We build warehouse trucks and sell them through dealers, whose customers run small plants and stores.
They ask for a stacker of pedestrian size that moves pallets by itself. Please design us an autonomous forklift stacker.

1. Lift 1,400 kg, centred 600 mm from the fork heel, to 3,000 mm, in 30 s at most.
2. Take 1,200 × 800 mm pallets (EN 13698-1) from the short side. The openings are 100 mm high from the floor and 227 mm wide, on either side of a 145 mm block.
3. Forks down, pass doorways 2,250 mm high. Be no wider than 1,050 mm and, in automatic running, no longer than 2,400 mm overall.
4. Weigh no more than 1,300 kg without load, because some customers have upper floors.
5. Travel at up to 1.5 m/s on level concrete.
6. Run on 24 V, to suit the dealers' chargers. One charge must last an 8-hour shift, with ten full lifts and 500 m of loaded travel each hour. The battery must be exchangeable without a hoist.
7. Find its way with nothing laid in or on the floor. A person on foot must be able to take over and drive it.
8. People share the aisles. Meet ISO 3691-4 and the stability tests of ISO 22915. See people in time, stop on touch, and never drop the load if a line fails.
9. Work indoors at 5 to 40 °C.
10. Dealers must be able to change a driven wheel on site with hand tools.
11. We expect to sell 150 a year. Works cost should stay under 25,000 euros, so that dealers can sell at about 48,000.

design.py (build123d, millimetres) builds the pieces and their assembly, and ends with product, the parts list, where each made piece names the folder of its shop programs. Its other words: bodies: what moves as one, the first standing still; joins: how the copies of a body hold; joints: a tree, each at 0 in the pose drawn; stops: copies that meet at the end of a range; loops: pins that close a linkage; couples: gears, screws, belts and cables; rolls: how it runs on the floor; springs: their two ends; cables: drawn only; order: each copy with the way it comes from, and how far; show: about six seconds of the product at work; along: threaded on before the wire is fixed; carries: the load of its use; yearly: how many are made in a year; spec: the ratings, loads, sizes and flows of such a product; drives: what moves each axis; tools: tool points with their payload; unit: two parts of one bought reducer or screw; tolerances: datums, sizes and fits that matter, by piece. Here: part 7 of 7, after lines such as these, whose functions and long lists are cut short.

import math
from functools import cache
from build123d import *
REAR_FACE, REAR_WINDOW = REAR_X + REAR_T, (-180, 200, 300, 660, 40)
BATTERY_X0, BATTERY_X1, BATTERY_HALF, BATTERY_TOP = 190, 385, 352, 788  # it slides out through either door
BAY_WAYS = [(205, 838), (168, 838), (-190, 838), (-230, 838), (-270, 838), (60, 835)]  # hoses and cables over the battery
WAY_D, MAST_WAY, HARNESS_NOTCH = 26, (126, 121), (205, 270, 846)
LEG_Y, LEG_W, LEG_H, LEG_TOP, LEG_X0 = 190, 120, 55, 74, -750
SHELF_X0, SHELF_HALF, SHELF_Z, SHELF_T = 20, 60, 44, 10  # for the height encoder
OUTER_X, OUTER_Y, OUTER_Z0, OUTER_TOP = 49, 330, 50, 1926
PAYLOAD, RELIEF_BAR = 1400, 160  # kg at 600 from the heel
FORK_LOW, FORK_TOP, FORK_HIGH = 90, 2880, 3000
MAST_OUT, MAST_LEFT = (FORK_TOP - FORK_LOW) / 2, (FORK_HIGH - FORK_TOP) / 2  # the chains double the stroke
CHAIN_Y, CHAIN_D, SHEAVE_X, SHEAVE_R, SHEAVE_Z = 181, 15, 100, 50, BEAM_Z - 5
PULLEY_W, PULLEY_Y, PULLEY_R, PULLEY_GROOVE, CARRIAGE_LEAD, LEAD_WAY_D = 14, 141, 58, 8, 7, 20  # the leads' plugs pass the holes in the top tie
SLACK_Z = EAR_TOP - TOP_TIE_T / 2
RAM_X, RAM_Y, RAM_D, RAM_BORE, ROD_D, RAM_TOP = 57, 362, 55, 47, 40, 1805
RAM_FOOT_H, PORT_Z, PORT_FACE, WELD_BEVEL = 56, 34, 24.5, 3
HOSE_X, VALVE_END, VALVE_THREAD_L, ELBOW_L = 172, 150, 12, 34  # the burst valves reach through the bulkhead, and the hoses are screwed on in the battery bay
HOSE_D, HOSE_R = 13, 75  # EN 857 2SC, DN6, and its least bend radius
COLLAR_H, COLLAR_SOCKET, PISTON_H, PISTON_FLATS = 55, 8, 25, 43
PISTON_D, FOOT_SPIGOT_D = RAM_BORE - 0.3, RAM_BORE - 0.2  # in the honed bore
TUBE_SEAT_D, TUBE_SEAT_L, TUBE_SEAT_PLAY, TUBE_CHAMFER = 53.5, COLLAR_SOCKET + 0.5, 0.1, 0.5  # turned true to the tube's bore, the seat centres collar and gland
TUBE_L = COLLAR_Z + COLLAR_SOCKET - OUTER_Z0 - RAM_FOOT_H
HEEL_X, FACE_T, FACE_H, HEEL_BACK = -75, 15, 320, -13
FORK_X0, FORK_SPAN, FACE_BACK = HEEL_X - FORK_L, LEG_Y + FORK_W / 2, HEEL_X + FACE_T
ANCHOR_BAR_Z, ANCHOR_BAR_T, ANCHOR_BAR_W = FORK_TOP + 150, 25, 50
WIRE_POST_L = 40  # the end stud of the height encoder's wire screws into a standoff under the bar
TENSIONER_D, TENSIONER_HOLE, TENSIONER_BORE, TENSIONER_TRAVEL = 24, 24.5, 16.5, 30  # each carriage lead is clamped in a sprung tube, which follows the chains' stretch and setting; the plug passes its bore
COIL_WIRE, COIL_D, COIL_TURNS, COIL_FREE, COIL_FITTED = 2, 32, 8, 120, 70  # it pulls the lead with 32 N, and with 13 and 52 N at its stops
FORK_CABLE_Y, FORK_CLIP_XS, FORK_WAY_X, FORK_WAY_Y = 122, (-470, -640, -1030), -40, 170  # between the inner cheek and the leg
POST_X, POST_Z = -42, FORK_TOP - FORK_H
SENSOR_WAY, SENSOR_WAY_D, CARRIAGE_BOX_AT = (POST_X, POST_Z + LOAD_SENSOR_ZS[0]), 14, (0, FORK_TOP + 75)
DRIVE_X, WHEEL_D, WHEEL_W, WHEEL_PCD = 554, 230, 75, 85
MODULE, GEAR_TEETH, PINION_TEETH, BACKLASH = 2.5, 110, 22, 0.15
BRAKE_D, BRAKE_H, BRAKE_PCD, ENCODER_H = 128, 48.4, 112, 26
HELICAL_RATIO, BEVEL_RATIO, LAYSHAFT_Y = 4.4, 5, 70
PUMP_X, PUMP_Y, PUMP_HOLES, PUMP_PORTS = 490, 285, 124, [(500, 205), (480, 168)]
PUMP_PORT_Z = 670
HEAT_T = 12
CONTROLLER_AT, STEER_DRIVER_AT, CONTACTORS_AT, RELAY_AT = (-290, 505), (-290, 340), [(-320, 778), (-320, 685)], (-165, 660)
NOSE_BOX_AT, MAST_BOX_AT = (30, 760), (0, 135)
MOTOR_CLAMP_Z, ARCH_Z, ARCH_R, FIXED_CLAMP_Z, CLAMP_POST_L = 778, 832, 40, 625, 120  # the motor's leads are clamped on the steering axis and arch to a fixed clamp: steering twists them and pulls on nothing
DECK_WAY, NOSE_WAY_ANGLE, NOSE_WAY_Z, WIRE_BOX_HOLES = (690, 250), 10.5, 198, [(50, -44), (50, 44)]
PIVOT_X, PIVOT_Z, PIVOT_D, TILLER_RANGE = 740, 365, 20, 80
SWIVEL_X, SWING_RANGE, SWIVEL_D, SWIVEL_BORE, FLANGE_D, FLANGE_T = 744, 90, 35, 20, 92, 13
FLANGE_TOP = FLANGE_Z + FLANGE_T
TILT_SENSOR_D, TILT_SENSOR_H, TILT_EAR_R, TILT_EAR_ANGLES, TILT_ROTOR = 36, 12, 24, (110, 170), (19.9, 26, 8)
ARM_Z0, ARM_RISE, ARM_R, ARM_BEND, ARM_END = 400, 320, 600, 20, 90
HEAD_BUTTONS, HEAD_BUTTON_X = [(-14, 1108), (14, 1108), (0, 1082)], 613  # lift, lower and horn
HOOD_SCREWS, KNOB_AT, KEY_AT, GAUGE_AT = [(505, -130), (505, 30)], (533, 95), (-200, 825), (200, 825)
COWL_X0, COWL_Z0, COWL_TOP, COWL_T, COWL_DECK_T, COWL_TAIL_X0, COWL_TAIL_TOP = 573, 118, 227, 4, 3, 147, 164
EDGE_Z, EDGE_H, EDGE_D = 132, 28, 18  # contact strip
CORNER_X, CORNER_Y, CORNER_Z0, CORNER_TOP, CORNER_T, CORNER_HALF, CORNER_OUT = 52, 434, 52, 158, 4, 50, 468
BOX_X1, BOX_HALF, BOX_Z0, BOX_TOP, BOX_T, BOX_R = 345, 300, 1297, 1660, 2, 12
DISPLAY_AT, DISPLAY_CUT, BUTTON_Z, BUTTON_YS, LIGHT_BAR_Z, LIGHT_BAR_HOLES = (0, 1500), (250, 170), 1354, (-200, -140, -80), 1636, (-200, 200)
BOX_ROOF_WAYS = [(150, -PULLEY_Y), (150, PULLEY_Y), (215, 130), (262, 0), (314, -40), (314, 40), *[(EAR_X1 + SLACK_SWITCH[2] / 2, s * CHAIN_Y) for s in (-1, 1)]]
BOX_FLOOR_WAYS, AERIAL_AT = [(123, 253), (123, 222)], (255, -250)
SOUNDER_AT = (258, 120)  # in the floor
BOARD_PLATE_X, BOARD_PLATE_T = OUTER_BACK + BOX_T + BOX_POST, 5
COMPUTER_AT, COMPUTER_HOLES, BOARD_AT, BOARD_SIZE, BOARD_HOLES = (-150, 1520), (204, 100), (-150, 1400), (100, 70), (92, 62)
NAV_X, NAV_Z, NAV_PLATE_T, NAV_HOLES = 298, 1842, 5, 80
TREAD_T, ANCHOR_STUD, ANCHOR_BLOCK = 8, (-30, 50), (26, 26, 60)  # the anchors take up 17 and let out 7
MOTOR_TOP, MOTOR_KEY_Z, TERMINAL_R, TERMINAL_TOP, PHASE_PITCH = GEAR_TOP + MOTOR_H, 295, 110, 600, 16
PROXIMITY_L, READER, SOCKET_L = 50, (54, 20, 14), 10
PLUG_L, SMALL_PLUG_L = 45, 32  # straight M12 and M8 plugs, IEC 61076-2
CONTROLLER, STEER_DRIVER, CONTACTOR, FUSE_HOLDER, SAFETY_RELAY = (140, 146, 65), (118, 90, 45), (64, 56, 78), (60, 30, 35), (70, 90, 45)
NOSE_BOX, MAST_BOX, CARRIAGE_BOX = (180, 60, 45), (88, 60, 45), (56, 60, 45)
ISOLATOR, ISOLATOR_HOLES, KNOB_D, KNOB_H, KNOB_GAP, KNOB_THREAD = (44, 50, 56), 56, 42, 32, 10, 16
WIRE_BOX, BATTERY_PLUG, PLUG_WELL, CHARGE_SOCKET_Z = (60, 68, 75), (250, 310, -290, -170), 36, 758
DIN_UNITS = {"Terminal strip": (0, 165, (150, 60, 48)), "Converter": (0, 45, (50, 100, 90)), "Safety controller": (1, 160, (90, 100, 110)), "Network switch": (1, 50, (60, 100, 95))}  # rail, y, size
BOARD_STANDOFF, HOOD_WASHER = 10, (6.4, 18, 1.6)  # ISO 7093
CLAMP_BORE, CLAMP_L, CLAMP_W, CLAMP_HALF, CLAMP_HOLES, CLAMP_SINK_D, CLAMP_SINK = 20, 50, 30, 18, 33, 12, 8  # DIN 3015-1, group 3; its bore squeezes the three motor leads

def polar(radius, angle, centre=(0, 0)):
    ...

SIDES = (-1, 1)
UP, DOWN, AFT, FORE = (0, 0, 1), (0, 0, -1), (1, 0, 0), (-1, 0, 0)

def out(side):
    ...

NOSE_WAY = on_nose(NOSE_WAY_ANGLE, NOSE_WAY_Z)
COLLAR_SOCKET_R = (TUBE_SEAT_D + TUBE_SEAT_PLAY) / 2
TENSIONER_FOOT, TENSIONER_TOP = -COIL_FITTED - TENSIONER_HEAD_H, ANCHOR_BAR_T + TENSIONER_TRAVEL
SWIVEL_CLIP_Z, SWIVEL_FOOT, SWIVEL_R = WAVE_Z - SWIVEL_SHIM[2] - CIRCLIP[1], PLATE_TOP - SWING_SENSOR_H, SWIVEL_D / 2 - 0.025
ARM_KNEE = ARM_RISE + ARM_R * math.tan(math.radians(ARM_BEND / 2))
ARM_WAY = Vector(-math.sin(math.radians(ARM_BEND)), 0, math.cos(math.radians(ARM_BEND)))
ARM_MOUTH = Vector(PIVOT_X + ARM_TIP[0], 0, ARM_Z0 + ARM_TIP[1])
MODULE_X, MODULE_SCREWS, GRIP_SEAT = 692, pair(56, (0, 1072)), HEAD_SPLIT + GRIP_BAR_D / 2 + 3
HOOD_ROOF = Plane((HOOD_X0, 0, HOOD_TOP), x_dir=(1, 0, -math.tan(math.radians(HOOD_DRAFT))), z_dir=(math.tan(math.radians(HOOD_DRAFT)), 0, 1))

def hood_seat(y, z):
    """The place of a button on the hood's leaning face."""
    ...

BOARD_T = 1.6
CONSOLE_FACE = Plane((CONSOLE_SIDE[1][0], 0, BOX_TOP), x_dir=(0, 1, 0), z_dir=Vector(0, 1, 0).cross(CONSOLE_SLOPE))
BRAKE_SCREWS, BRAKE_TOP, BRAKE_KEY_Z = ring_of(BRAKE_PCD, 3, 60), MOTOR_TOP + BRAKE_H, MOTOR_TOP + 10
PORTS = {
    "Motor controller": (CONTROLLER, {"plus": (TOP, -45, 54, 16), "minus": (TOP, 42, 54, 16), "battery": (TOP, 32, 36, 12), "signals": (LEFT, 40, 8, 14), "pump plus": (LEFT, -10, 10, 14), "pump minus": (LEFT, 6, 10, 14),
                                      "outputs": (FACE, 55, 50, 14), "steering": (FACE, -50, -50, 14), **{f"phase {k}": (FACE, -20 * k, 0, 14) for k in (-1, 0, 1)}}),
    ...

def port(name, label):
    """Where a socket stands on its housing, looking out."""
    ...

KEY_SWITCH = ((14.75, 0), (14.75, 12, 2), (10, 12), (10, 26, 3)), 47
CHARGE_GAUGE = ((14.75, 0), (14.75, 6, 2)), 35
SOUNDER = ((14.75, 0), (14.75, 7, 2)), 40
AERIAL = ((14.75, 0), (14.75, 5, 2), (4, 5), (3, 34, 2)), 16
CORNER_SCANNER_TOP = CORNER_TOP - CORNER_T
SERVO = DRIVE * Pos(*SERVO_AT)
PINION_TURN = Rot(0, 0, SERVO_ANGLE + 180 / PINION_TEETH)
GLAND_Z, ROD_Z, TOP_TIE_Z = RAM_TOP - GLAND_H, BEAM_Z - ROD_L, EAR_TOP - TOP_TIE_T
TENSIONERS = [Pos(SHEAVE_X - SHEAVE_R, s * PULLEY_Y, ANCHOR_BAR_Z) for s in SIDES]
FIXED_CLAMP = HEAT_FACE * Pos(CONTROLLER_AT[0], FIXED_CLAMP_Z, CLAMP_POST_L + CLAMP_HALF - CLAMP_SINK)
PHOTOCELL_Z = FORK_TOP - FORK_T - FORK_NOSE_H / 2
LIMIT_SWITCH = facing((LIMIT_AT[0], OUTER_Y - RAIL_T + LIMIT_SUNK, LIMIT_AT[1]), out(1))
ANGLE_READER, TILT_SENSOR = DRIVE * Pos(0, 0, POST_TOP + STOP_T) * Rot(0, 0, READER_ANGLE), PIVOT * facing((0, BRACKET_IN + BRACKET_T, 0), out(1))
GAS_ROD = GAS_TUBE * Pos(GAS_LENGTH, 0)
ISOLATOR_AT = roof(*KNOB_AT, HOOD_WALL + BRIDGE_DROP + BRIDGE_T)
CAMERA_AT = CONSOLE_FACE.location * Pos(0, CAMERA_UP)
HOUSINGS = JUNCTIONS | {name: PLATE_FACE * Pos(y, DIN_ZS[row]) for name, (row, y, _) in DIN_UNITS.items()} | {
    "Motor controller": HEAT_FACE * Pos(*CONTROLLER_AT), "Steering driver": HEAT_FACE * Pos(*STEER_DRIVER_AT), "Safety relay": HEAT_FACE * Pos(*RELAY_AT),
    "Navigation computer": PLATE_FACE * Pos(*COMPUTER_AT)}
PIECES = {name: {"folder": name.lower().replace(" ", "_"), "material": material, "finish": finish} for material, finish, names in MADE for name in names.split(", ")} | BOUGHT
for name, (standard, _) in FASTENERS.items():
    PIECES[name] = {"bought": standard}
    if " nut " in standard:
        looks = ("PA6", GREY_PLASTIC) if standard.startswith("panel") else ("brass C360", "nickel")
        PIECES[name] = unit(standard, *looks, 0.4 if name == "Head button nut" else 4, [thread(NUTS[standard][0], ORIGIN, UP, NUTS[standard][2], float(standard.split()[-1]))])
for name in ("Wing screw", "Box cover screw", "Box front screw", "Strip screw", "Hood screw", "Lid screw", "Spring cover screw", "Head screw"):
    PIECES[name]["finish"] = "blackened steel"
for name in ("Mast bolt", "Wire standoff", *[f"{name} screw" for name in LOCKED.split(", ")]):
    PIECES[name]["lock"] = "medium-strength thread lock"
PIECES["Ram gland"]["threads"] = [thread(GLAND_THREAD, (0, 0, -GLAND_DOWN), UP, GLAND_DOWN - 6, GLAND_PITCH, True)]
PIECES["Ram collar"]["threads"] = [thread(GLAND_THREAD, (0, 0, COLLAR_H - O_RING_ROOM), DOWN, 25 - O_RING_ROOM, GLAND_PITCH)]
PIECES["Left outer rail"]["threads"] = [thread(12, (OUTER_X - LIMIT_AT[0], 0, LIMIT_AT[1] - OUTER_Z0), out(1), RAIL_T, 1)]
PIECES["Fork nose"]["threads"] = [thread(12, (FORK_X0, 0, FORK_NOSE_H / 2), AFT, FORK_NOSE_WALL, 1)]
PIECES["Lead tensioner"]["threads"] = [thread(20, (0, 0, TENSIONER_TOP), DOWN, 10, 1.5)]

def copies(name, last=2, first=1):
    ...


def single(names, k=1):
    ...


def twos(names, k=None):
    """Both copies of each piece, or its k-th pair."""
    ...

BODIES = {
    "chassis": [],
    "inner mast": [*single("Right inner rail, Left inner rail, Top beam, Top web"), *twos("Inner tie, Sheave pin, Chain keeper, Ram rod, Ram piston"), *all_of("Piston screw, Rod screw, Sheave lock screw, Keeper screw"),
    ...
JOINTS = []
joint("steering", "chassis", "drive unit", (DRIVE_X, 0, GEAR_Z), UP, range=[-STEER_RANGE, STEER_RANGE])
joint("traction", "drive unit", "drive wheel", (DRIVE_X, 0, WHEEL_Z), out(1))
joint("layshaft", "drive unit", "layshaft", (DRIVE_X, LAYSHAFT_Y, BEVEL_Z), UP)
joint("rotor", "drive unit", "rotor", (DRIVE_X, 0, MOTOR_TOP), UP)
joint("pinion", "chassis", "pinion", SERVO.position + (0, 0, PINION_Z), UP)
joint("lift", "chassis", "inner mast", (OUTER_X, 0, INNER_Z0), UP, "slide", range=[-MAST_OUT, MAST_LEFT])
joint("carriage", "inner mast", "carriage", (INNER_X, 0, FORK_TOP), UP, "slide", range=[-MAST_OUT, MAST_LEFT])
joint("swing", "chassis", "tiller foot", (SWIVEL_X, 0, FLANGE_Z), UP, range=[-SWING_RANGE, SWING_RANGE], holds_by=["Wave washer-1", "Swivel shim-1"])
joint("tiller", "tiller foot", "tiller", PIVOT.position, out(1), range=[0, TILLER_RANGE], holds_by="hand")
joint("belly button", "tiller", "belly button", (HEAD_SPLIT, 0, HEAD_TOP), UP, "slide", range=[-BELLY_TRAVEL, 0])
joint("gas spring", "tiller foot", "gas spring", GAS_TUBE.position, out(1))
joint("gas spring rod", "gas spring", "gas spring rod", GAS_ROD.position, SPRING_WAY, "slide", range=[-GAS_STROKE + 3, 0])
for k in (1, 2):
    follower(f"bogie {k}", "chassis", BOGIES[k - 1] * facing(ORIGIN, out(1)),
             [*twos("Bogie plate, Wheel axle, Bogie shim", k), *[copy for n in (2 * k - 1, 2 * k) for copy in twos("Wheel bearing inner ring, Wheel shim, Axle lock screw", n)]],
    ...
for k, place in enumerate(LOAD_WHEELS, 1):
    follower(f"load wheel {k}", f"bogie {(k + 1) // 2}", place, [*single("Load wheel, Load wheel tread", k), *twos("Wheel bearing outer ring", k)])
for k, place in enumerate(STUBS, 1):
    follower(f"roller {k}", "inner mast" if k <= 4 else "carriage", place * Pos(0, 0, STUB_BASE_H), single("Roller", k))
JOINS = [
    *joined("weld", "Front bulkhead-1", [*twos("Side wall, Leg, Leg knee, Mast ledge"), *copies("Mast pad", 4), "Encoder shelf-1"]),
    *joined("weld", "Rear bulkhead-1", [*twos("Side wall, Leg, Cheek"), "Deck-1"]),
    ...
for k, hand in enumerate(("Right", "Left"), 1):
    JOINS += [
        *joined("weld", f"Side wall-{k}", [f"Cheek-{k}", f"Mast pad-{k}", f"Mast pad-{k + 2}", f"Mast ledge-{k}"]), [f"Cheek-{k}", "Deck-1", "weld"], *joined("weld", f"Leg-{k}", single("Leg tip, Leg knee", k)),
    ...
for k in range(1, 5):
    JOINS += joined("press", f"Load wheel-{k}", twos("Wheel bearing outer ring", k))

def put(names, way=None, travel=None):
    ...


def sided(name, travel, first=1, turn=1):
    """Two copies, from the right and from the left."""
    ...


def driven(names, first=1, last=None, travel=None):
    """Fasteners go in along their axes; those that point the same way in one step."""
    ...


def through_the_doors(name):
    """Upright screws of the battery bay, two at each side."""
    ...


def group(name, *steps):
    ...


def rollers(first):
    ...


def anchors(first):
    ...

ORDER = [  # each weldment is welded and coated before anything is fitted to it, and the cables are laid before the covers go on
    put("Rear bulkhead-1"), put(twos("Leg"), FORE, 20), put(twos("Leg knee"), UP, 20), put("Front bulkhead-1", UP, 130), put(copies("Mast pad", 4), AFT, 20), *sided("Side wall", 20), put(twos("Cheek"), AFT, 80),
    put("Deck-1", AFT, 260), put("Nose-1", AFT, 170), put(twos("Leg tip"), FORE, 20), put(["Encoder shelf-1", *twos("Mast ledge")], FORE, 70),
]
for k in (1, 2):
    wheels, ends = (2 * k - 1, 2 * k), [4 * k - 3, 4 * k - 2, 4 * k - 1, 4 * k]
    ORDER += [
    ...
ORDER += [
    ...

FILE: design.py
    group("carriage", put("Carriage face-1"), put(twos("Fork top"), DOWN, 20), put(copies("Fork heel", 4), DOWN, 320), put(copies("Fork cheek", 4), DOWN, 20), put(twos("Fork nose, Fork rest"), DOWN, 30),
          put(twos("Roller plate"), AFT, 20), put(twos("Heel block"), AFT, 50),
          put(single("Upper carriage bar, Lower carriage bar"), AFT, 140), put("Anchor bar-1", AFT, 60), *sided("Backrest post", 20), put("Backrest rail-1", FORE, 60), *rollers(3), put(twos("Post plug"), UP, 20),
          *anchors(3), *sided("Short cable sleeve", 30, turn=-1), *sided("Long cable sleeve", 105, turn=-1), put(copies("Grommet", 5, 4), UP, 10), put(copies("Fork cable clip", 6), DOWN, 10),
          *[step for k in (1, 2) for step in (group(f"tensioner {k}", put(f"Lead tensioner-{k}"), put(f"Tensioner spring-{k}", UP, 130)), put(f"@tensioner {k}", DOWN, 60))],
          put(twos("Tensioner washer"), UP, 10), put(copies("Cable gland", 12, 11), UP, 15), put("Wire standoff-1", DOWN, 15),
          put("Carriage IO box-1", AFT, 20), *driven("Junction box screw", 5, 6), put(twos("Load sensor"), out(-1), 20), put(twos("Load sensor", 2), out(1), 20), *driven("Load sensor screw"),
          put(twos("Fork photocell"), FORE, 55), *driven("Switch nut", 1, 2, 30)),
    group("inner mast", put("Top beam-1"), put(single("Right inner rail, Left inner rail"), DOWN, 20), put(twos("Inner tie"), AFT, 25), put("Top web-1", DOWN, 20), put(copies("Sheave lug", 4), DOWN, 80), *rollers(1),
          put("@sheave 1", DOWN, 110), put("@sheave 2", DOWN, 110), *sided("Cable pulley", 25, turn=-1), *sided("Sheave pin", 90, turn=-1), *driven("Sheave lock screw", travel=25),
          put("@carriage", DOWN, 2000)),
    put("@inner mast", UP, 500), *driven("Rod screw"), put(twos("Guide pad"), UP, 25), *driven("Guide pad screw"), put(twos("Chain keeper"), UP, 40), *driven("Keeper screw"),
    put(twos("Ram strip"), FORE, 85), *driven("Strip screw"), put(single("Right ram sleeve, Left ram sleeve"), FORE, 120), *driven("Sleeve screw"),
    group("guard", put("Mast guard-1"), put(copies("Harness clip", 8, 5), FORE, 10)), put("@guard", AFT, 50), *driven("Guard screw"),

    group("drive", put("Drive plate-1"), put(single("Slewing bearing outer ring, Slewing bearing inner ring"), UP, 20), *driven("Slewing bearing screw"),
          put([*single("Gearbox, Gearbox layshaft, Gearbox output, Gearbox seal"), *twos("Gearbox wheel bearing, Gearbox layshaft bearing")], DOWN, 60),
          put("Ring gear-1", UP, 20), *driven("Ring gear screw, Steering dog screw"), put(single("Drive wheel, Drive tyre"), out(-1), 60), *driven("Wheel screw"),
          group("motor", put(single("Traction motor stator, Traction motor rotor")), put(copies("Key"), AFT, 10), put("Gearbox input-1", DOWN, 35), *driven("Input lock screw", travel=12),
                put(single("Brake, Brake disc"), UP, 80), put("Motor encoder-1", UP, 30), *driven("Encoder screw"), put("Lead bracket-1", UP, 35), *driven("Brake screw"),
                put("Lead clamp half-1", FORE, 20), put("Lead clamp half-2", FORE, 20), *driven("Motor clamp screw"), *driven("Motor clamp nut", travel=15), {"put": ["Angle tape-1"], "in_place": "wound"}),
          put("@motor", UP, 120), *driven("Motor screw"), put(copies("Steering post", 5), UP, 20),
          group("servo", put(single("Steering servo, Steering servo shaft")), put("Pinion key-1", (SERVO * PINION_TURN).x_axis.direction, 10), put("Pinion-1", DOWN, 45), *driven("Pinion lock screw", travel=15)),
          put("@servo", UP, 50), group("stop", put("Stop arm-1"), put("Stop spacer-1", DOWN, 10), *driven("Steering stop screw"), put("Angle reader-1", UP, 20), *driven("Angle reader screw")), put("@stop", UP, 30), *driven("Post screw"),
          group("tiller foot", put("Tiller swivel-1"), put(twos("Tiller bracket"), UP, 20), put("Swing stop pin-1", DOWN, 15), *driven("Tiller stop screw"), *sided("Tiller bush", 14, turn=-1),
                group("tiller fork", put("Tiller hub-1"), *sided("Tiller blade", 15), put(twos("Tiller rung"), AFT, 50), put(copies("Large grommet", 9, 8), UP, 15),
                      put(single("Gas spring tube, Gas spring rod"), FORE, 40), put(twos("Lower spacer"), FORE, 40),
                      put("Lower spring pin-1", out(1), 65)),
                put("@tiller fork", UP, 200), put("Tiller pin-1", out(1), 100), *driven("Tiller lock screw", travel=15), put(twos("Upper spacer"), UP, 30), put("Upper spring pin-1", out(1), 90),
                put("Tilt sensor rotor-1", out(1), 15), put("Tilt sensor-1", out(1), 15), *driven("Tilt sensor screw")),
          group("tiller base", put("Tiller base-1"), put("Swivel bush-1", UP, 20), put("Swivel bush-2", DOWN, 20), put("@tiller foot", UP, 60),
                *[put(name, DOWN, 25) for name in ("Swivel shim-1", "Wave washer-1", "Swivel shim-2", "Swivel circlip-1", "Swing sensor rotor-1", "Swing sensor-1")], *driven("Swing sensor screw"),
                put("Tiller dish-1", FORE, 80), *driven("Dish screw")),
          put("@tiller base", UP, 50), *driven("Tiller base screw")),
    put("@drive", UP, 900), *driven("Drive plate screw"), put("Nose hatch-1", AFT, 20), *driven("Hatch screw"), put("Spring cover-1", UP, 150), *driven("Spring cover screw"),
    put("Pump unit-1", UP, 640), *driven("Pump screw"), put(twos("Hose fitting"), UP, 20),
    group("heat plate", put("Heat plate-1"), put([*single("Motor controller, Steering driver, Safety relay, Main fuse, Control fuses"), *twos("Main contactor")], AFT, 20), *driven("Driver screw"),
          put(twos("Clamp standoff"), AFT, 15), put("Lead clamp half-3", AFT, 20), put("Lead clamp half-4", AFT, 20), *driven("Fixed clamp screw")),

    put("@heat plate", UP, 600), *driven("Heat plate screw"), put("Nose junction box-1", AFT, 20), *driven("Junction box screw", 1, 2),
    put("Ballast-1", UP, 820), put("Ballast-2", UP, 770), *driven("Ballast screw"), put(twos("Slide strip"), UP, 20), *driven("Slide strip screw"),
    put(copies("Large grommet", 5), AFT, 15), put("Hood bridge-1", AFT, 20), *driven("Bridge screw"), put("Grommet-8", AFT, 10),
    {"put": ["Isolator-1"], "path": [[*(HOOD_ROOF.z_dir * -98)], [320, 0, 0]]}, *driven("Isolator screw"),
    put(twos("Hood standoff"), HOOD_ROOF.z_dir, 15), *driven("Standoff nut", travel=12),
    group("hood", put("Hood-1"), put("Key switch-1", hood_seat(*KEY_AT).z_axis.direction, 55), put("Charge gauge-1", hood_seat(*GAUGE_AT).z_axis.direction, 45), *driven("Hood panel nut", travel=50)),
    put("@hood", UP, 680), put(twos("Hood washer"), HOOD_ROOF.z_dir, 10), *driven("Hood screw"), put("Isolator knob-1", HOOD_ROOF.z_dir, 25),
    put("Right wing-1", out(-1), 20), put("Left wing-1", out(1), 20), *driven("Wing screw"),
    group("tiller head", put("Head back-1"), group("grips", put([*single("Tiller module, Belly button"), *twos("Butterfly")]), put("Grip bar-1", out(1), 400), *sided("Grip", 135)),
          put("@grips", FORE, 60), *driven("Module screw"), group("head face", put("Head face-1"), put(copies("Head button", 3), FORE, 30), *driven("Head button nut", travel=30)),
          put("@head face", FORE, 50), *driven("Head screw, Grip bar screw")),
    put("Tiller arm-1", UP, 175), *driven("Tiller arm screw"), put("@tiller head", ARM_WAY, 100), *driven("Neck screw"),
    group("cowl", put("Cowl band-1"), put("Cowl deck-1", UP, 20), put("Scanner hanger-1", DOWN, 120), put("Nose scanner-1", DOWN, 80), *driven("Nose scanner screw"), put("Contact strip-1", AFT, 800)),
    put("@cowl", AFT, 650), *driven("Cowl screw, Cowl tail screw"),
    *[step for k, hand in enumerate(("Right", "Left"), 1) for step in (
        group(f"corner {k}", put(f"{hand} corner bracket-1"), put(f"Corner scanner-{k}", out(2 * k - 3), 70), *driven("Corner scanner screw", 2 * k - 1, 2 * k),
              put(f"Corner shield-{k}", out(2 * k - 3), 70), *driven("Shield screw", 2 * k - 1, 2 * k)), put(f"@corner {k}", out(2 * k - 3), 20))],
    *driven("Corner bracket screw"),

    group("box", put("Box tray-1"), put(copies("Box post", 4), AFT, 20), *sided("Box stay", 20), *sided("Box stay", 20, 3), put(copies("Cable gland", 10, 9), DOWN, 15), *driven("Gland nut", 9, 10, 15), put(single("Aerial, Sounder"), DOWN, 45), *driven("Box panel nut", 9, 10, 45),
          put("Mounting plate-1", AFT, 20), *driven("Mounting plate screw"), put("Navigation computer-1", AFT, 20), *driven("Computer screw"), put(copies("Board standoff", 4), AFT, 15),
          put("IO board-1", AFT, 20), *driven("Board screw"), put(twos("DIN rail"), AFT, 20), *driven("Rail screw"), put(single(", ".join(DIN_UNITS)), AFT, 20),
          group("box cover", put("Box cover-1"), put(copies("Cable gland", 8), UP, 15), *driven("Gland nut", 1, 8, 15)),
          put("@box cover", UP, 380), *driven("Box cover screw"), *sided("Warning lamp", 30), *sided("Emergency stop button", 55), *driven("Box panel nut", 1, 4, 50),
          group("box front", put("Box front-1"), put([*single("Display, Light bar"), "Emergency stop button-3", *copies("Push button", 3)], AFT, 60), *driven("Display screw"), *driven("Box panel nut", 5, 8, 55)),
          put("@box front", AFT, 60), *driven("Box front screw")),
    put("@box", AFT, 120), *driven("Box screw"),
    group("console", put("Console-1"), put("Console front-1", CONSOLE_FACE.z_dir, 20), put("Console foot-1", FORE, 60), put(twos("Small grommet"), UP, 10), put("Obstacle camera-1", CONSOLE_FACE.z_dir, 20), *driven("Camera screw"),
          put("Spot bracket-1", UP, 20), *driven("Spot bracket screw"), *driven("Spot bracket nut", travel=8), put(single("Spot lamp, Spot lamp lens"), UP, 90), *driven("Spot lamp screw"),
          *driven("Levelling screw", 1, 2, 190), {"put": copies("Levelling screw", 4, 3), "path": [[0, 0, -65], [-40, 0, 0], [0, 0, -130]]}, *driven("Console nut, Lower levelling nut", travel=65),
          group("scanner", put("Levelling plate-1"), put(single("Navigation scanner, Navigation scanner window"), UP, 20), *driven("Navigation scanner screw")),
          put("@scanner", UP, 25), *driven("Upper levelling nut", travel=20)),
    put("@console", UP, 80), *driven("Console screw"),

    put("Battery-1", out(-1), 820), *driven("Battery screw"), *through_the_doors("Door pin screw"),
    *[{"put": [f"Battery door-{k}"], "path": [[0, 0, 10], [0, 50 * s, 0]]} for k, s in enumerate(SIDES, 1)], *through_the_doors("Door screw"),
    group("lid", put("Lid plate-1"), put("Right lid rail-1", out(-1), 20), put("Left lid rail-1", out(1), 20), put("Lid tray-1", UP, 40)), {"put": ["@lid"], "path": [[0, 0, 120], [100, 0, 0]]}, *driven("Lid screw", travel=70),
]


BEND = 3.3  # a cable's bend radius, in diameters


def cable(d, *route, finish="black rubber", radius=None):
    """Straight runs and round corners. A body's name in the route holds for the points after it."""
    body, corners = "chassis", []
    for item in route:
        if isinstance(item, str):
            body = item
        else:
            corners.append((body, Vector(item)))
    ways = [(b - a).normalized() for (_, a), (_, b) in zip(corners, corners[1:])]
    through = [(*corners[0], ways[0])]
    for (body, corner), before, after in zip(corners[1:], ways, ways[1:]):
        reach = (radius or BEND * d) * math.tan(math.radians(before.get_angle(after) / 2))
        through += [(body, corner - before * reach, before), (body, corner + after * reach, after)] if reach > 0.5 else [(body, corner, after)]
    return {"d": d, "finish": finish, "through": [[body, [*point], [*way]] for body, point, way in [*through, (*corners[-1], ways[-1])]]}


def spliced(first, *others):
    """Runs of one cable, with a free span from each to the next."""
    return first | {"through": [point for run in (first, *others) for point in run["through"]]}


def over_the_top(d, y, fixed_z, carried, finish="black rubber"):
    """From the fixed mast over a wheel under the top beam to the carriage."""
    turn = [["inner mast", [*(Vector(SHEAVE_X, y, SHEAVE_Z) + Vector(AFT).rotate(Axis.Y, -a) * SHEAVE_R)], [*Vector(UP).rotate(Axis.Y, -a)]] for a in range(0, 181, 45)]
    rear, front = SHEAVE_X + SHEAVE_R, SHEAVE_X - SHEAVE_R
    return spliced(cable(d, (rear, y, fixed_z), (rear, y, ANCHOR_TOP + 10), finish=finish), {"through": turn},
                   cable(d, "carriage", (front, y, ANCHOR_BAR_Z - TOP_TIE_Z + ANCHOR_TOP + 10), *carried))


def into(name, label, d=0, more=0):
    """The end of a lead at a socket. With the lead's diameter, its last corner too, which leaves room for the plug and the bend."""
    seat, plug = HOUSINGS[name] * port(name, label), PLUG_L if PORTS[name][1][label][-1] > 10 else SMALL_PLUG_L
    return [(seat * Pos(0, 0, SOCKET_L + reach)).position for reach in ((plug + BEND * d + more, 0) if d else (0,))]


def leaving(name, label, d=0, more=0):
    return into(name, label, d, more)[::-1]


def from_the_minus_stud(way, reach):
    """A return lead's lug lies under the battery's on the motor controller's stud, and leaves it sideways."""
    stud = (HOUSINGS[DRIVER] * port(DRIVER, "minus") * Pos(0, 0, SOCKET_L / 2)).position
    return [stud + Vector(way) * r for r in (PORTS[DRIVER][1]["minus"][-1] / 2, reach)]


def to_nose_box(d, socket, *route):
    return cable(d, *route, *into(NOSE_JUNCTION, socket, d))


def under_the_deck(d, socket, k, *route):
    """Up through the deck's grommet, beside three others, to the nose's junction box."""
    x, y = polar(5, 90 * k, DECK_WAY)
    return to_nose_box(d, socket, *route, (x, y, NOSE_WAY_Z), (x, y, 300), (x - 70, y - 20, 380), (x - 56, y - 110, 700 + 12 * k))


def through_the_clamp(d, foot, place, bends, finish="black rubber"):
    """From the turning motor, by bends at two heights, to its place (x, y) in the clamp on the steering axis."""
    (u, v, z), (x, y), (low, high) = foot, place, bends
    return cable(d, "drive unit", (DRIVE_X + u, v, z), (DRIVE_X + u, v, low), (DRIVE_X + x, y, high), (DRIVE_X + x, y, MOTOR_CLAMP_Z + CLAMP_W / 4), finish=finish)


def phase_lead(k):
    """The three lie side by side through both clamps and the arch between them."""
    (x, y), (fixed_x, fixed_y, _) = polar((BUNDLE_D - PHASE_LEAD) / 2, 180 - 120 * k), FIXED_CLAMP.position
    socket, = into(DRIVER, f"phase {k}")
    return spliced(through_the_clamp(PHASE_LEAD, (-96, k * PHASE_PITCH, TERMINAL_TOP), (x, y), (690 - x, 742 - x), PHASE),
                   cable(PHASE_LEAD, (DRIVE_X + x, -ARCH_R, ARCH_Z + y), (fixed_x + x, fixed_y - y, ARCH_Z + y), (fixed_x + x, fixed_y - y, FIXED_CLAMP_Z - 50), (fixed_x + x, socket.Y, socket.Z), socket, radius=ARCH_R + y))


def beside_the_phases(d, foot, angle, bends, *route):
    """A thin lead of the drive unit goes through the turning clamp and leaves the arch half way."""
    x, y = polar((BUNDLE_D - d) / 2, angle)
    return spliced(through_the_clamp(d, foot, (x, y), bends), cable(d, (DRIVE_X + x, -ARCH_R, ARCH_Z + y), (DRIVE_X + x, -100, ARCH_Z + y), *route))


def carriage_lead(k, side, name):
    """From its socket in the control box over the pulley to its tensioner, and on in a slack loop."""
    x, y, foot = SHEAVE_X - SHEAVE_R, side * PULLEY_Y, ANCHOR_BAR_Z + TENSIONER_FOOT
    corner, socket = into(CARRIAGE_IO, ("mast", side), CARRIAGE_LEAD)
    return over_the_top(CARRIAGE_LEAD, y, into(name, "carriage")[0].Z, [f"tensioner {k}", (x, y, foot), "carriage", (x, y, foot - 50), (corner.X, side * 92, foot - 50), (corner.X, side * 92, corner.Z), corner, socket])


def to_board(y, z, *route, d=4):
    return cable(d, *route, (200, y, z), (BOARD_FACE, y, z))


def from_hood(seat, depth, straight=18):
    return [(seat * Pos(0, 0, -deep)).position for deep in (depth, depth + straight)]


ANCHOR_TOP, BOARD_FACE = TOP_TIE_Z + ANCHOR_STUD[1] + ANCHOR_BLOCK[2], BOARD_PLATE_X + BOARD_PLATE_T + BOARD_STANDOFF + BOARD_T
PLUS, PHASE, HOSE_Z, MAIN_LEAD, PHASE_LEAD = "red rubber", "orange rubber", BAY_WAYS[0][1], 12.5, 10
BUNDLE_D = PHASE_LEAD * (1 + 2 / math.sqrt(3))
DRIVER, STEERER, RELAY, NOSE_JUNCTION, MAST_JUNCTION, CARRIAGE_IO = "Motor controller", "Steering driver", "Safety relay", "Nose junction box", "Mast junction box", "Carriage IO box"
STRIP, SAFETY, BRAIN, NETWORK = "Terminal strip", "Safety controller", "Navigation computer", "Network switch"
ISOLATOR_IN, ISOLATOR_OUT = [(ISOLATOR_AT * Pos(-ISOLATOR[0] / 2, y, z)).position for y, z in ((-12, -44), (12, -24))]

# Power, 24 V: battery, main fuse 355 A, isolator 400 A, two main contactors 400 A in series and motor controller, on 50 mm2.
#   Driving, lifting and steering together draw 304 A, and 480 A for seconds, which the fuse bears.
#   Traction motor, 250 A peak: three phases of 25 mm2 from the motor controller, in cable that bears 180 degrees of twist a metre. Pump motor, 170 A: two leads of 25 mm2 from it.
# Steering, 24 V, 50 A: from behind the isolator through the control fuses to the steering driver; a hybrid cable (motor and encoder) to the servo.
# Logic, 24 V, 10 A (it draws 4): from the control fuses through the nose's junction box and the key switch, up the trunk to the terminal strip and the converter.
#   The key switch's lead has two cores of 1 mm2 for it, beside four signal cores, and a hybrid M12 plug (IEC 61076-2-113, 12 A).
#   Steering and logic each return by a minus lead of their own, as thick as their plus lead, to the battery's minus on the motor controller's stud.
#   Converter: navigation computer, network switch, safety controller and IO board, from its screw terminals.
#   IO board: warning lamps, light bar and spot lamp on its three outputs; push buttons on its three inputs.
#   Network switch: computer, navigation scanner, obstacle camera and aerial.
#   CAN: from the computer to the IO board, to the carriage IO box, and by its bus lead to the terminal strip; from there down the trunks to the height encoder, the tiller (throttle, lift,
#   lower and horn) and the motor controller, and on to the steering driver and the battery.
# Safety controller, in two channels. On its own sockets: three stop buttons, limit switch, two slack chain switches, sounder. By its input lead from the terminal strip: key switch, belly button,
#   contact strip, nose and corner scanners, motor encoder, height encoder, angle reader, the tiller's swing and tilt sensors, and the feedback of relay and contactors.
#   Its output lead goes by the strip, the trunk and the nose's junction box to the safety relay's two coils, and to the motor controller's enable and lowering inputs.
# Safety relay: its contacts, two in series in each path, stand in the leads of both contactor coils, the brake (1.25 A), the lowering valve (1 A) and the steering driver's torque-off inputs.
#   The motor controller's outputs reach coils, brake and valve only through them, so a stop cuts power and sets the brake whatever that controller does.
#   The contactors' mirror contacts come back in their coil leads; if one has not opened, the safety controller refuses the next start.
#   Key at manual: the truck drives only with the tiller between 12 and 68 degrees, and the wheel follows the swing. Key at automatic: only with the tiller upright.
#   After a stop the key is turned off and on again. Speed and scanner fields follow the steering angle and the forks' height; at the limit switch only lifting is barred.
#   A slack chain stops the truck; it may then only lift, at the key's manual position.
# Carriage IO box. Its CAN lead goes over the right cable pulley to the computer; the left lead brings its supply
CABLES = [
    *[over_the_top(CHAIN_D, s * CHAIN_Y, ANCHOR_TOP, [(SHEAVE_X - SHEAVE_R, s * CHAIN_Y, ANCHOR_BAR_Z - TOP_TIE_Z + ANCHOR_TOP)], "blackened steel") for s in SIDES],  # leaf chains
    carriage_lead(1, -1, BRAIN),
    carriage_lead(2, 1, SAFETY),
    cable(1, (50, 0, SHELF_Z + SHELF_T + WIRE_BOX[2] + 12), "carriage", (50, 0, ANCHOR_BAR_Z - WIRE_POST_L), finish="stainless steel"),  # the height encoder's wire
    *[cable(HOSE_D, (x, y, PUMP_PORT_Z + 28), (x, y, HOSE_Z), (HOSE_X, y, HOSE_Z), *across_the_bay, (HOSE_X, s * 205, OUTER_Z0 + PORT_Z), (HOSE_X, s * (RAM_Y - ELBOW_L), OUTER_Z0 + PORT_Z), radius=HOSE_R)
      for (x, y), s, across_the_bay in zip(PUMP_PORTS, (1, -1), ([], [(HOSE_X, PUMP_PORTS[1][1], 720), (HOSE_X, -205, 300)]))],  # hoses
    # the drive bay
    cable(MAIN_LEAD, (280, -190, BATTERY_TOP), (280, -190, 838), (440, -190, 838), (440, -190, 793), finish=PLUS),
    cable(MAIN_LEAD, (436, -160, 782), (436, -130, 782), (464, -70, ISOLATOR_IN.Z), (464, ISOLATOR_IN.Y, ISOLATOR_IN.Z), ISOLATOR_IN, finish=PLUS),
    cable(MAIN_LEAD, ISOLATOR_OUT, (455, ISOLATOR_OUT.Y, ISOLATOR_OUT.Z), (455, -70, ISOLATOR_OUT.Z), (484, -150, ISOLATOR_OUT.Z), (484, -220, 790), (484, -288, 790), finish=PLUS),
    cable(MAIN_LEAD, (468, -335, 750), (468, -335, 713), finish=PLUS),
    cable(MAIN_LEAD, (468, -335, 657), *into(DRIVER, "plus"), finish=PLUS),
    cable(MAIN_LEAD, (280, -230, BATTERY_TOP), (280, -230, 838), (468, -230, 838), (468, -230, 760), *into(DRIVER, "minus", MAIN_LEAD)),
    *[phase_lead(k) for k in (-1, 0, 1)],
    *[cable(10, *leaving(DRIVER, label), (424, 170 - rise, CONTROLLER_AT[1] - 10 + rise), (424, 170 - rise, 699 + rise), (424, 240, 699 + rise), finish=finish)
      for label, rise, finish in (("pump plus", 0, PLUS), ("pump minus", 16, "black rubber"))],
    cable(8, (436, -288, 764), (436, -270, 764), (436, -240, 740), (436, -220, 740), finish=PLUS),
    cable(7, (440, -212, 721), (440, -212, 460), (440, -153, 420), *into(STEERER, "plus", 7), finish=PLUS),
    cable(7, *from_the_minus_stud(out(1), 50), (440, -198, 530), (440, -198, 490), (424, -153, 430), *into(STEERER, "minus", 7)),
    cable(5, (436, -160, 740), *into(NOSE_JUNCTION, "plus"), finish=PLUS),
    cable(5, *from_the_minus_stud(AFT, 28), (496, -222, 715), (480, -135, 760), *into(NOSE_JUNCTION, "minus", 5)),
    cable(6, *leaving(DRIVER, "steering", 6), *into(STEERER, "controller", 6, 20)),
    cable(8, *leaving(STEERER, "servo", 8), (540, -260, 430), (512, -261, 470), (512, -190, 470), finish=PHASE),
    cable(6, (280, -270, BATTERY_TOP), (280, -270, 838), (450, -270, 838), (450, -270, 720), *into(DRIVER, "battery", 6, 15)),
    cable(8, *leaving(NOSE_JUNCTION, "controller", 8, 104), *into(DRIVER, "signals")),
    cable(6, *leaving(NOSE_JUNCTION, "relay", 6, 20), *into(RELAY, "enable")),
    cable(6, *leaving(DRIVER, "outputs", 6), *into(RELAY, "controller", 6, 20)),
    *[cable(5, *leaving(RELAY, ("coil", k), 5), (520, y + 15, z - 15), (REAR_FACE + HEAT_T + CONTACTOR[2], y + 15, z - 15)) for k, (y, z) in enumerate(CONTACTORS_AT)],
    cable(5, *leaving(RELAY, "torque off"), *into(STEERER, "torque off", 5, 19.5)),
    beside_the_phases(4, (0, 36, BRAKE_TOP), 120, (732, 757), (526, -145, 836), *into(RELAY, "brake", 4)),  # brake
    beside_the_phases(5, (0, 0, BRAKE_TOP + ENCODER_H), 0, (702, 722), (570, -130, 812), (566, -125, 774), *into(NOSE_JUNCTION, 5, 5)),  # motor encoder
    cable(5, (595, 180, 645), (620, 180, 645), (620, 135, 685), (450, 135, 685), *into(RELAY, "valve", 5, 58)),  # lowering valve
    under_the_deck(5, 3, 0, (857, 50, 160), (857, 130, 160), *[(NOSE_WAY * Pos(0, 0, reach)).position for reach in (45, -45)]),  # nose scanner
    spliced(cable(5, "tiller", (675, 0, 1064), (675, 0, 1052), ARM_MOUTH + ARM_WAY * 15, (PIVOT_X, 0, ARM_Z0 + ARM_KNEE), (PIVOT_X, 0, 520), (748, 0, 470), (748, 0, ARM_Z0 + 2)),
            cable(5, "tiller foot", (762, 0, 364), (762, 0, 352), (747, 0, 338), (747, 0, SWIVEL_FOOT)), under_the_deck(5, 4, 1, (747, 0, 230), (747, 0, NOSE_WAY_Z))),
    *[cable(3, "tiller", (HEAD_BUTTON_X + 26, y, z), (MODULE_X - 28, y, z)) for y, z in HEAD_BUTTONS],
    spliced(cable(3.5, "tiller foot", (PIVOT_X, 48, PIVOT_Z - TILT_SENSOR_D / 2), (PIVOT_X, 48, FLANGE_TOP + 2.5), (PIVOT_X, 0, FLANGE_TOP + 2.5), (PIVOT_X, 0, SWIVEL_FOOT)),
            under_the_deck(3.5, 9, 2, (PIVOT_X, 0, 230), (PIVOT_X, 0, NOSE_WAY_Z))),  # tilt sensor
    under_the_deck(4, 8, 3, (SWIVEL_X + 27, 0, SWIVEL_FOOT), (SWIVEL_X + 27, 0, NOSE_WAY_Z)),  # swing sensor
    cable(4, *[(ANGLE_READER * Pos(102, 0, READER[2] + rise)).position for rise in (0, 30)], *into(NOSE_JUNCTION, "steering angle", 4, 180)),
    to_nose_box(7, 0, *from_hood(hood_seat(*KEY_AT), KEY_SWITCH[1], 26), (578, -200, 746), (526, -120, 746)),
    to_nose_box(4, 7, *from_hood(hood_seat(*GAUGE_AT), CHARGE_GAUGE[1]), (594, 140, 786)),
    # the mast and the carriage
    cable(10, (435, BAY_WAYS[-1][0], NOSE_BOX_AT[1] + NOSE_BOX[1] / 2), (435, *BAY_WAYS[-1]), (300, *BAY_WAYS[-1]), (230, 222, 858), (120, 222, 858), (120, 222, 1215), (123, 222, 1255), (123, 222, 1338),
          (265, 183, 1338), *into(STRIP, "nose", 10), radius=31),
    cable(8, *leaving(MAST_JUNCTION, "trunk"), (100, *MAST_WAY), (163, *MAST_WAY), (163, MAST_WAY[0], 220), (146, 160, 400), (146, 253, 640), (176, 253, 780), (176, 253, 852), (120, 253, 862), (120, 253, 1215),
          (123, 253, 1255), (123, 253, 1334), (259, 209, 1334), *into(STRIP, "mast", 8)),
    cable(5, (28, 34, 100), (28, 96, 100), (12, 96, 150), *into(MAST_JUNCTION, "height", 5)),  # height encoder
    *[cable(5, *[(x, s * y, z) for x, y, z in ((CORNER_X, CORNER_Y, CORNER_SCANNER_TOP), (CORNER_X, CORNER_Y, 176), (95, CORNER_Y, 176), (95, 362, 176), (114, 340, 176), (114, 160, 176))],
            *into(MAST_JUNCTION, f"{hand} scanner", 5)) for s, hand in zip(SIDES, ("right", "left"))],
    cable(4, *[(x, -y, z) for x, y, z in ((COWL_TAIL_X0, 413, EDGE_Z), (122, 413, EDGE_Z), (126, 424, 176), (100, 424, 176), (100, 368, 176), (122, 345, 176), (122, 155, 176))],
          *into(MAST_JUNCTION, "strip", 4), radius=12.5),  # contact strip
    *[cable(4, "carriage", *leaving(CARRIAGE_IO, ("load", s), 4, -8), (POST_X, s * 91, SENSOR_WAY[1] + 2.3), (POST_X, s * 320, SENSOR_WAY[1] + 2.3)) for s in SIDES],
    *[cable(4, "carriage", (POST_X, s * 330, 2997.5), (POST_X, s * 330, 3014.5)) for s in SIDES],
    *[cable(4, "carriage", *leaving(CARRIAGE_IO, ("photocell", s), 4, -8),
            *[(x, s * y, z) for x, y, z in ((POST_X, 91, SENSOR_WAY[1] - 2.3), (POST_X, FORK_WAY_Y, SENSOR_WAY[1] - 2.3), (FORK_WAY_X + 3, FORK_WAY_Y, 2869), (-90, FORK_WAY_Y, 2869), (-190, 135, 2869), (-400, 135, 2869),
                                            (-445, FORK_CABLE_Y, 2869), (-1060, FORK_CABLE_Y, 2869), (-1130, LEG_Y, PHOTOCELL_Z), (FORK_X0 + 1 + PROXIMITY_L, LEG_Y, PHOTOCELL_Z))]) for s in SIDES],
    # the control box
    cable(6, *[(LIMIT_SWITCH * Pos(0, 0, PROXIMITY_L + reach)).position for reach in (0, 32)], (120, 396, 1815), (215, 300, 1734), (*BOX_ROOF_WAYS[2], 1734), *into(SAFETY, "limit")),
    cable(6, (*BOX_ROOF_WAYS[7], SLACK_Z - 12), *into(SAFETY, "left chain")),
    cable(6, (*BOX_ROOF_WAYS[6], SLACK_Z - 12), (*BOX_ROOF_WAYS[6], 1622), (240, -140, 1622), (240, 100, 1622), (314, 160, 1622), *into(SAFETY, "right chain", 6)),
    cable(8, *leaving(STRIP, "inputs", 8, 66), *into(SAFETY, "inputs", 8, 4)),
    cable(6, *leaving(STRIP, "outputs", 6, 73), *into(SAFETY, "outputs", 6, 11)),
    cable(6, *leaving(STRIP, "bus", 6), *into(BRAIN, "bus", 6)),
    to_board(-162, 1412, *leaving(BRAIN, "board", 6), (261, -162, 1412), d=6),
    cable(7, (*BOX_ROOF_WAYS[3], NAV_Z - SOCKET_L), (*BOX_ROOF_WAYS[3], 1630), (302, 35, 1605), *into(NETWORK, "scanner", 7)),
    cable(6, CAMERA_AT.position, (CAMERA_AT * Pos(0, 0, -35)).position, (*BOX_ROOF_WAYS[5], 1720), (*BOX_ROOF_WAYS[5], 1635), (299, 65, 1605), *into(NETWORK, "camera", 6)),
    to_board(-122, 1428, (420, 0, 1839), (384, 0, 1814), (384, 0, 1770), (*BOX_ROOF_WAYS[4], 1740), (*BOX_ROOF_WAYS[4], 1620), (280, -120, 1590), (275, -122, 1428), d=6),  # spot lamp
    to_board(-142, 1428, (252, 278, 1562), (252, 240, 1562), (292, 230, 1470), (292, -142, 1460)),  # warning lamps
    to_board(-152, 1428, (252, -278, 1562), (252, -250, 1562)),
    to_board(-172, 1428, (BOX_X1, 100, LIGHT_BAR_Z), (290, 100, LIGHT_BAR_Z), (290, -180, 1610), (285, -172, 1428)),
    *[to_board(BOARD_AT[0] + 20 * k, 1372, (293, y, BUTTON_Z), (265, y, BUTTON_Z)) for k, y in enumerate(BUTTON_YS, -1)],
    cable(6, (175, 20, 1385), (175, -106, 1385), (BOARD_FACE, -106, 1385)),
    cable(6, (150, 90, 1395), (150, 70, 1395)),
    cable(5, (200, 45, 1445), (200, 45, 1462.5), (200, 140, 1462.5), (200, 140, 1480)),
    cable(5, (170, 35, 1445), (170, 35, 1480)),
    cable(6, (205, 20, 1430), (205, -10, 1430), (275, -20, 1490), *into(BRAIN, "plus", 6, 14)),
    cable(6, *leaving(NETWORK, "computer", 6), *into(BRAIN, "network", 6)),
    cable(6, (309, -105, 1520), *into(BRAIN, "display")),  # display
    cable(4, (*AERIAL_AT, BOX_Z0 + AERIAL[1]), (*AERIAL_AT, 1335), (255, -60, 1335), (280, 65, 1400), *into(NETWORK, "aerial", 4)),
    cable(4, (*SOUNDER_AT, BOX_Z0 + SOUNDER[1]), (*SOUNDER_AT, 1365), (335, 136, 1385), *into(SAFETY, "sounder", 4, 40)),
    *[cable(5, *start, (311, 136 + 24 * k, 1455), *into(SAFETY, k, 5))
      for k, start in enumerate((((247, -253, 1397), (247, -100, 1397), (285, 120, 1440)), ((298, 0, BUTTON_Z), (275, 0, BUTTON_Z), (290, 150, 1430)), ((247, 253, 1397), (247, 238, 1397))))],  # stop buttons
]

TOLERANCES = {
    "Ram tube": {"general": "ISO 2768-mK", "datums": [[(RAM_BORE + TUBE_SEAT_D) / 4, 0, TUBE_L], [RAM_BORE / 2, 0, TUBE_L / 2]],
                 "features": [{"at": [RAM_BORE / 2, 0, TUBE_L / 2], "size": "H8", "ra": 0.4}, {"at": [TUBE_SEAT_D / 2, 0, TUBE_L - COLLAR_SOCKET / 2], "size": "h8", "position": 0.15}]},
    "Ram collar": {"general": "ISO 2768-mK", "features": [{"at": [COLLAR_SOCKET_R, 0, COLLAR_SOCKET / 2], "size": "H8"}]},
    "Ram piston": {"general": "ISO 2768-mK", "features": [{"at": [PISTON_D / 2, 0, PISTON_H / 2], "size": "h8"}]},
    "Ram foot": {"general": "ISO 2768-mK", "features": [{"at": [FOOT_SPIGOT_D / 2, 0, RAM_FOOT_H + 4], "size": "h9"}]},
}

product = {
    "name": "Autonomous forklift stacker AGV",
    "yearly": 150,
    "pieces": PIECES,
    "bodies": BODIES,
    "joins": JOINS,
    "joints": JOINTS,

    "stops": [{"joint": "lift", "at": -MAST_OUT, "between": ["Right inner rail-1", "Buffer-1"]}, {"joint": "lift", "at": MAST_LEFT, "between": ["Ram piston-1", "Ram gland-1"]},
              {"joint": "tiller", "at": 0, "between": ["Tiller blade-1", "Tiller swivel-1"]}, {"joint": "tiller", "at": TILLER_RANGE, "between": ["Tiller blade-1", "Tiller stop screw-1"]},
              *[{"joint": "swing", "at": s * SWING_RANGE, "between": ["Swing stop pin-1", "Tiller base-1"]} for s in SIDES],
              *[{"joint": f"tensioner {k}", "at": s * TENSIONER_TRAVEL, "between": [f"{stop}-{k}", "Anchor bar-1"]} for k in (1, 2) for s, stop in zip(SIDES, ("Tensioner washer", "Lead tensioner"))]],
    "springs": [{"copy": f"Tensioner spring-{k}", "from": [f"tensioner {k}", [*(tube.position - (0, 0, COIL_FITTED))]], "to": ["carriage", [*tube.position]]} for k, tube in enumerate(TENSIONERS, 1)],
    "loops": [{"between": ["gas spring rod", "tiller"], "at": [*GAS_ROD.position], "axis": [0, 1, 0]}],
    "couples": [{"follows": "layshaft", "drive": "traction", "ratio": BEVEL_RATIO, "between": ["Gearbox layshaft-1", "Gearbox output-1"], "unit": True},
                {"follows": "rotor", "drive": "layshaft", "ratio": -HELICAL_RATIO, "between": ["Gearbox input-1", "Gearbox layshaft-1"], "unit": True},
                {"follows": "pinion", "drive": "steering", "ratio": -GEAR_TEETH / PINION_TEETH, "between": ["Pinion-1", "Ring gear-1"]},
                {"follows": "carriage", "drive": "lift", "ratio": 1, "cable": True}],  # two leaf chains
    "drives": [{"joint": "traction", "by": ["Traction motor stator-1", "Traction motor rotor-1"], "rated": 140, "peak": 300, "speed": 747, "brake": True},
               {"joint": "steering", "by": ["Steering servo-1", "Steering servo shaft-1"], "rated": 200, "peak": 400, "speed": 55},
               {"joint": "lift", "by": ["Ram tube-1", "Ram rod-1"], "rated": 33000, "peak": 40000, "speed": 58, "brake": True}],  # both rams, fed by the pump unit; its check valve is the brake
    "tools": [{"on": "Fork top-1", "at": [HEEL_X - 600, 0, FORK_TOP], "payload_kg": PAYLOAD}],
    "carries": [{"on": twos("Fork top"), "newtons": round(9.81 * PAYLOAD)}],
    "rolls": {"along": [1, 0, 0], "driven_by": "traction",
              "wheels": [["traction", "Drive tyre-1"], *[[f"load wheel {k}", f"Load wheel tread-{k}"] for k in range(1, 5)], *[[f"castor wheel {k}", f"Castor tread-{k}"] for k in (1, 2)]]},
    "tolerances": TOLERANCES,
    "cables": CABLES,
    "order": ORDER,
    "show": [{"move": {"lift": -MAST_OUT}, "seconds": 2}, {"move": {"traction": -300}, "seconds": 1}, {"move": {"tiller": 45}, "seconds": 0.4},
             {"move": {"steering": 80, "swing": 80}, "seconds": 0.7}, {"move": {"steering": 0, "swing": 0}, "seconds": 0.7}, {"move": {"tiller": 0}, "seconds": 0.4},
             {"move": {"lift": MAST_LEFT}, "seconds": 2}, {"light": True, "seconds": 0.4}, {"move": {"traction": 0, "lift": 0}, "seconds": 1}],
    "spec": {"grams": 1050000, "volts": 24, "run_hours": 8,
             "loads": [*[{"in": tube, "bar": RELIEF_BAR} for tube in twos("Ram tube")], {"joint": "tiller", "newtons": 300}]},
}
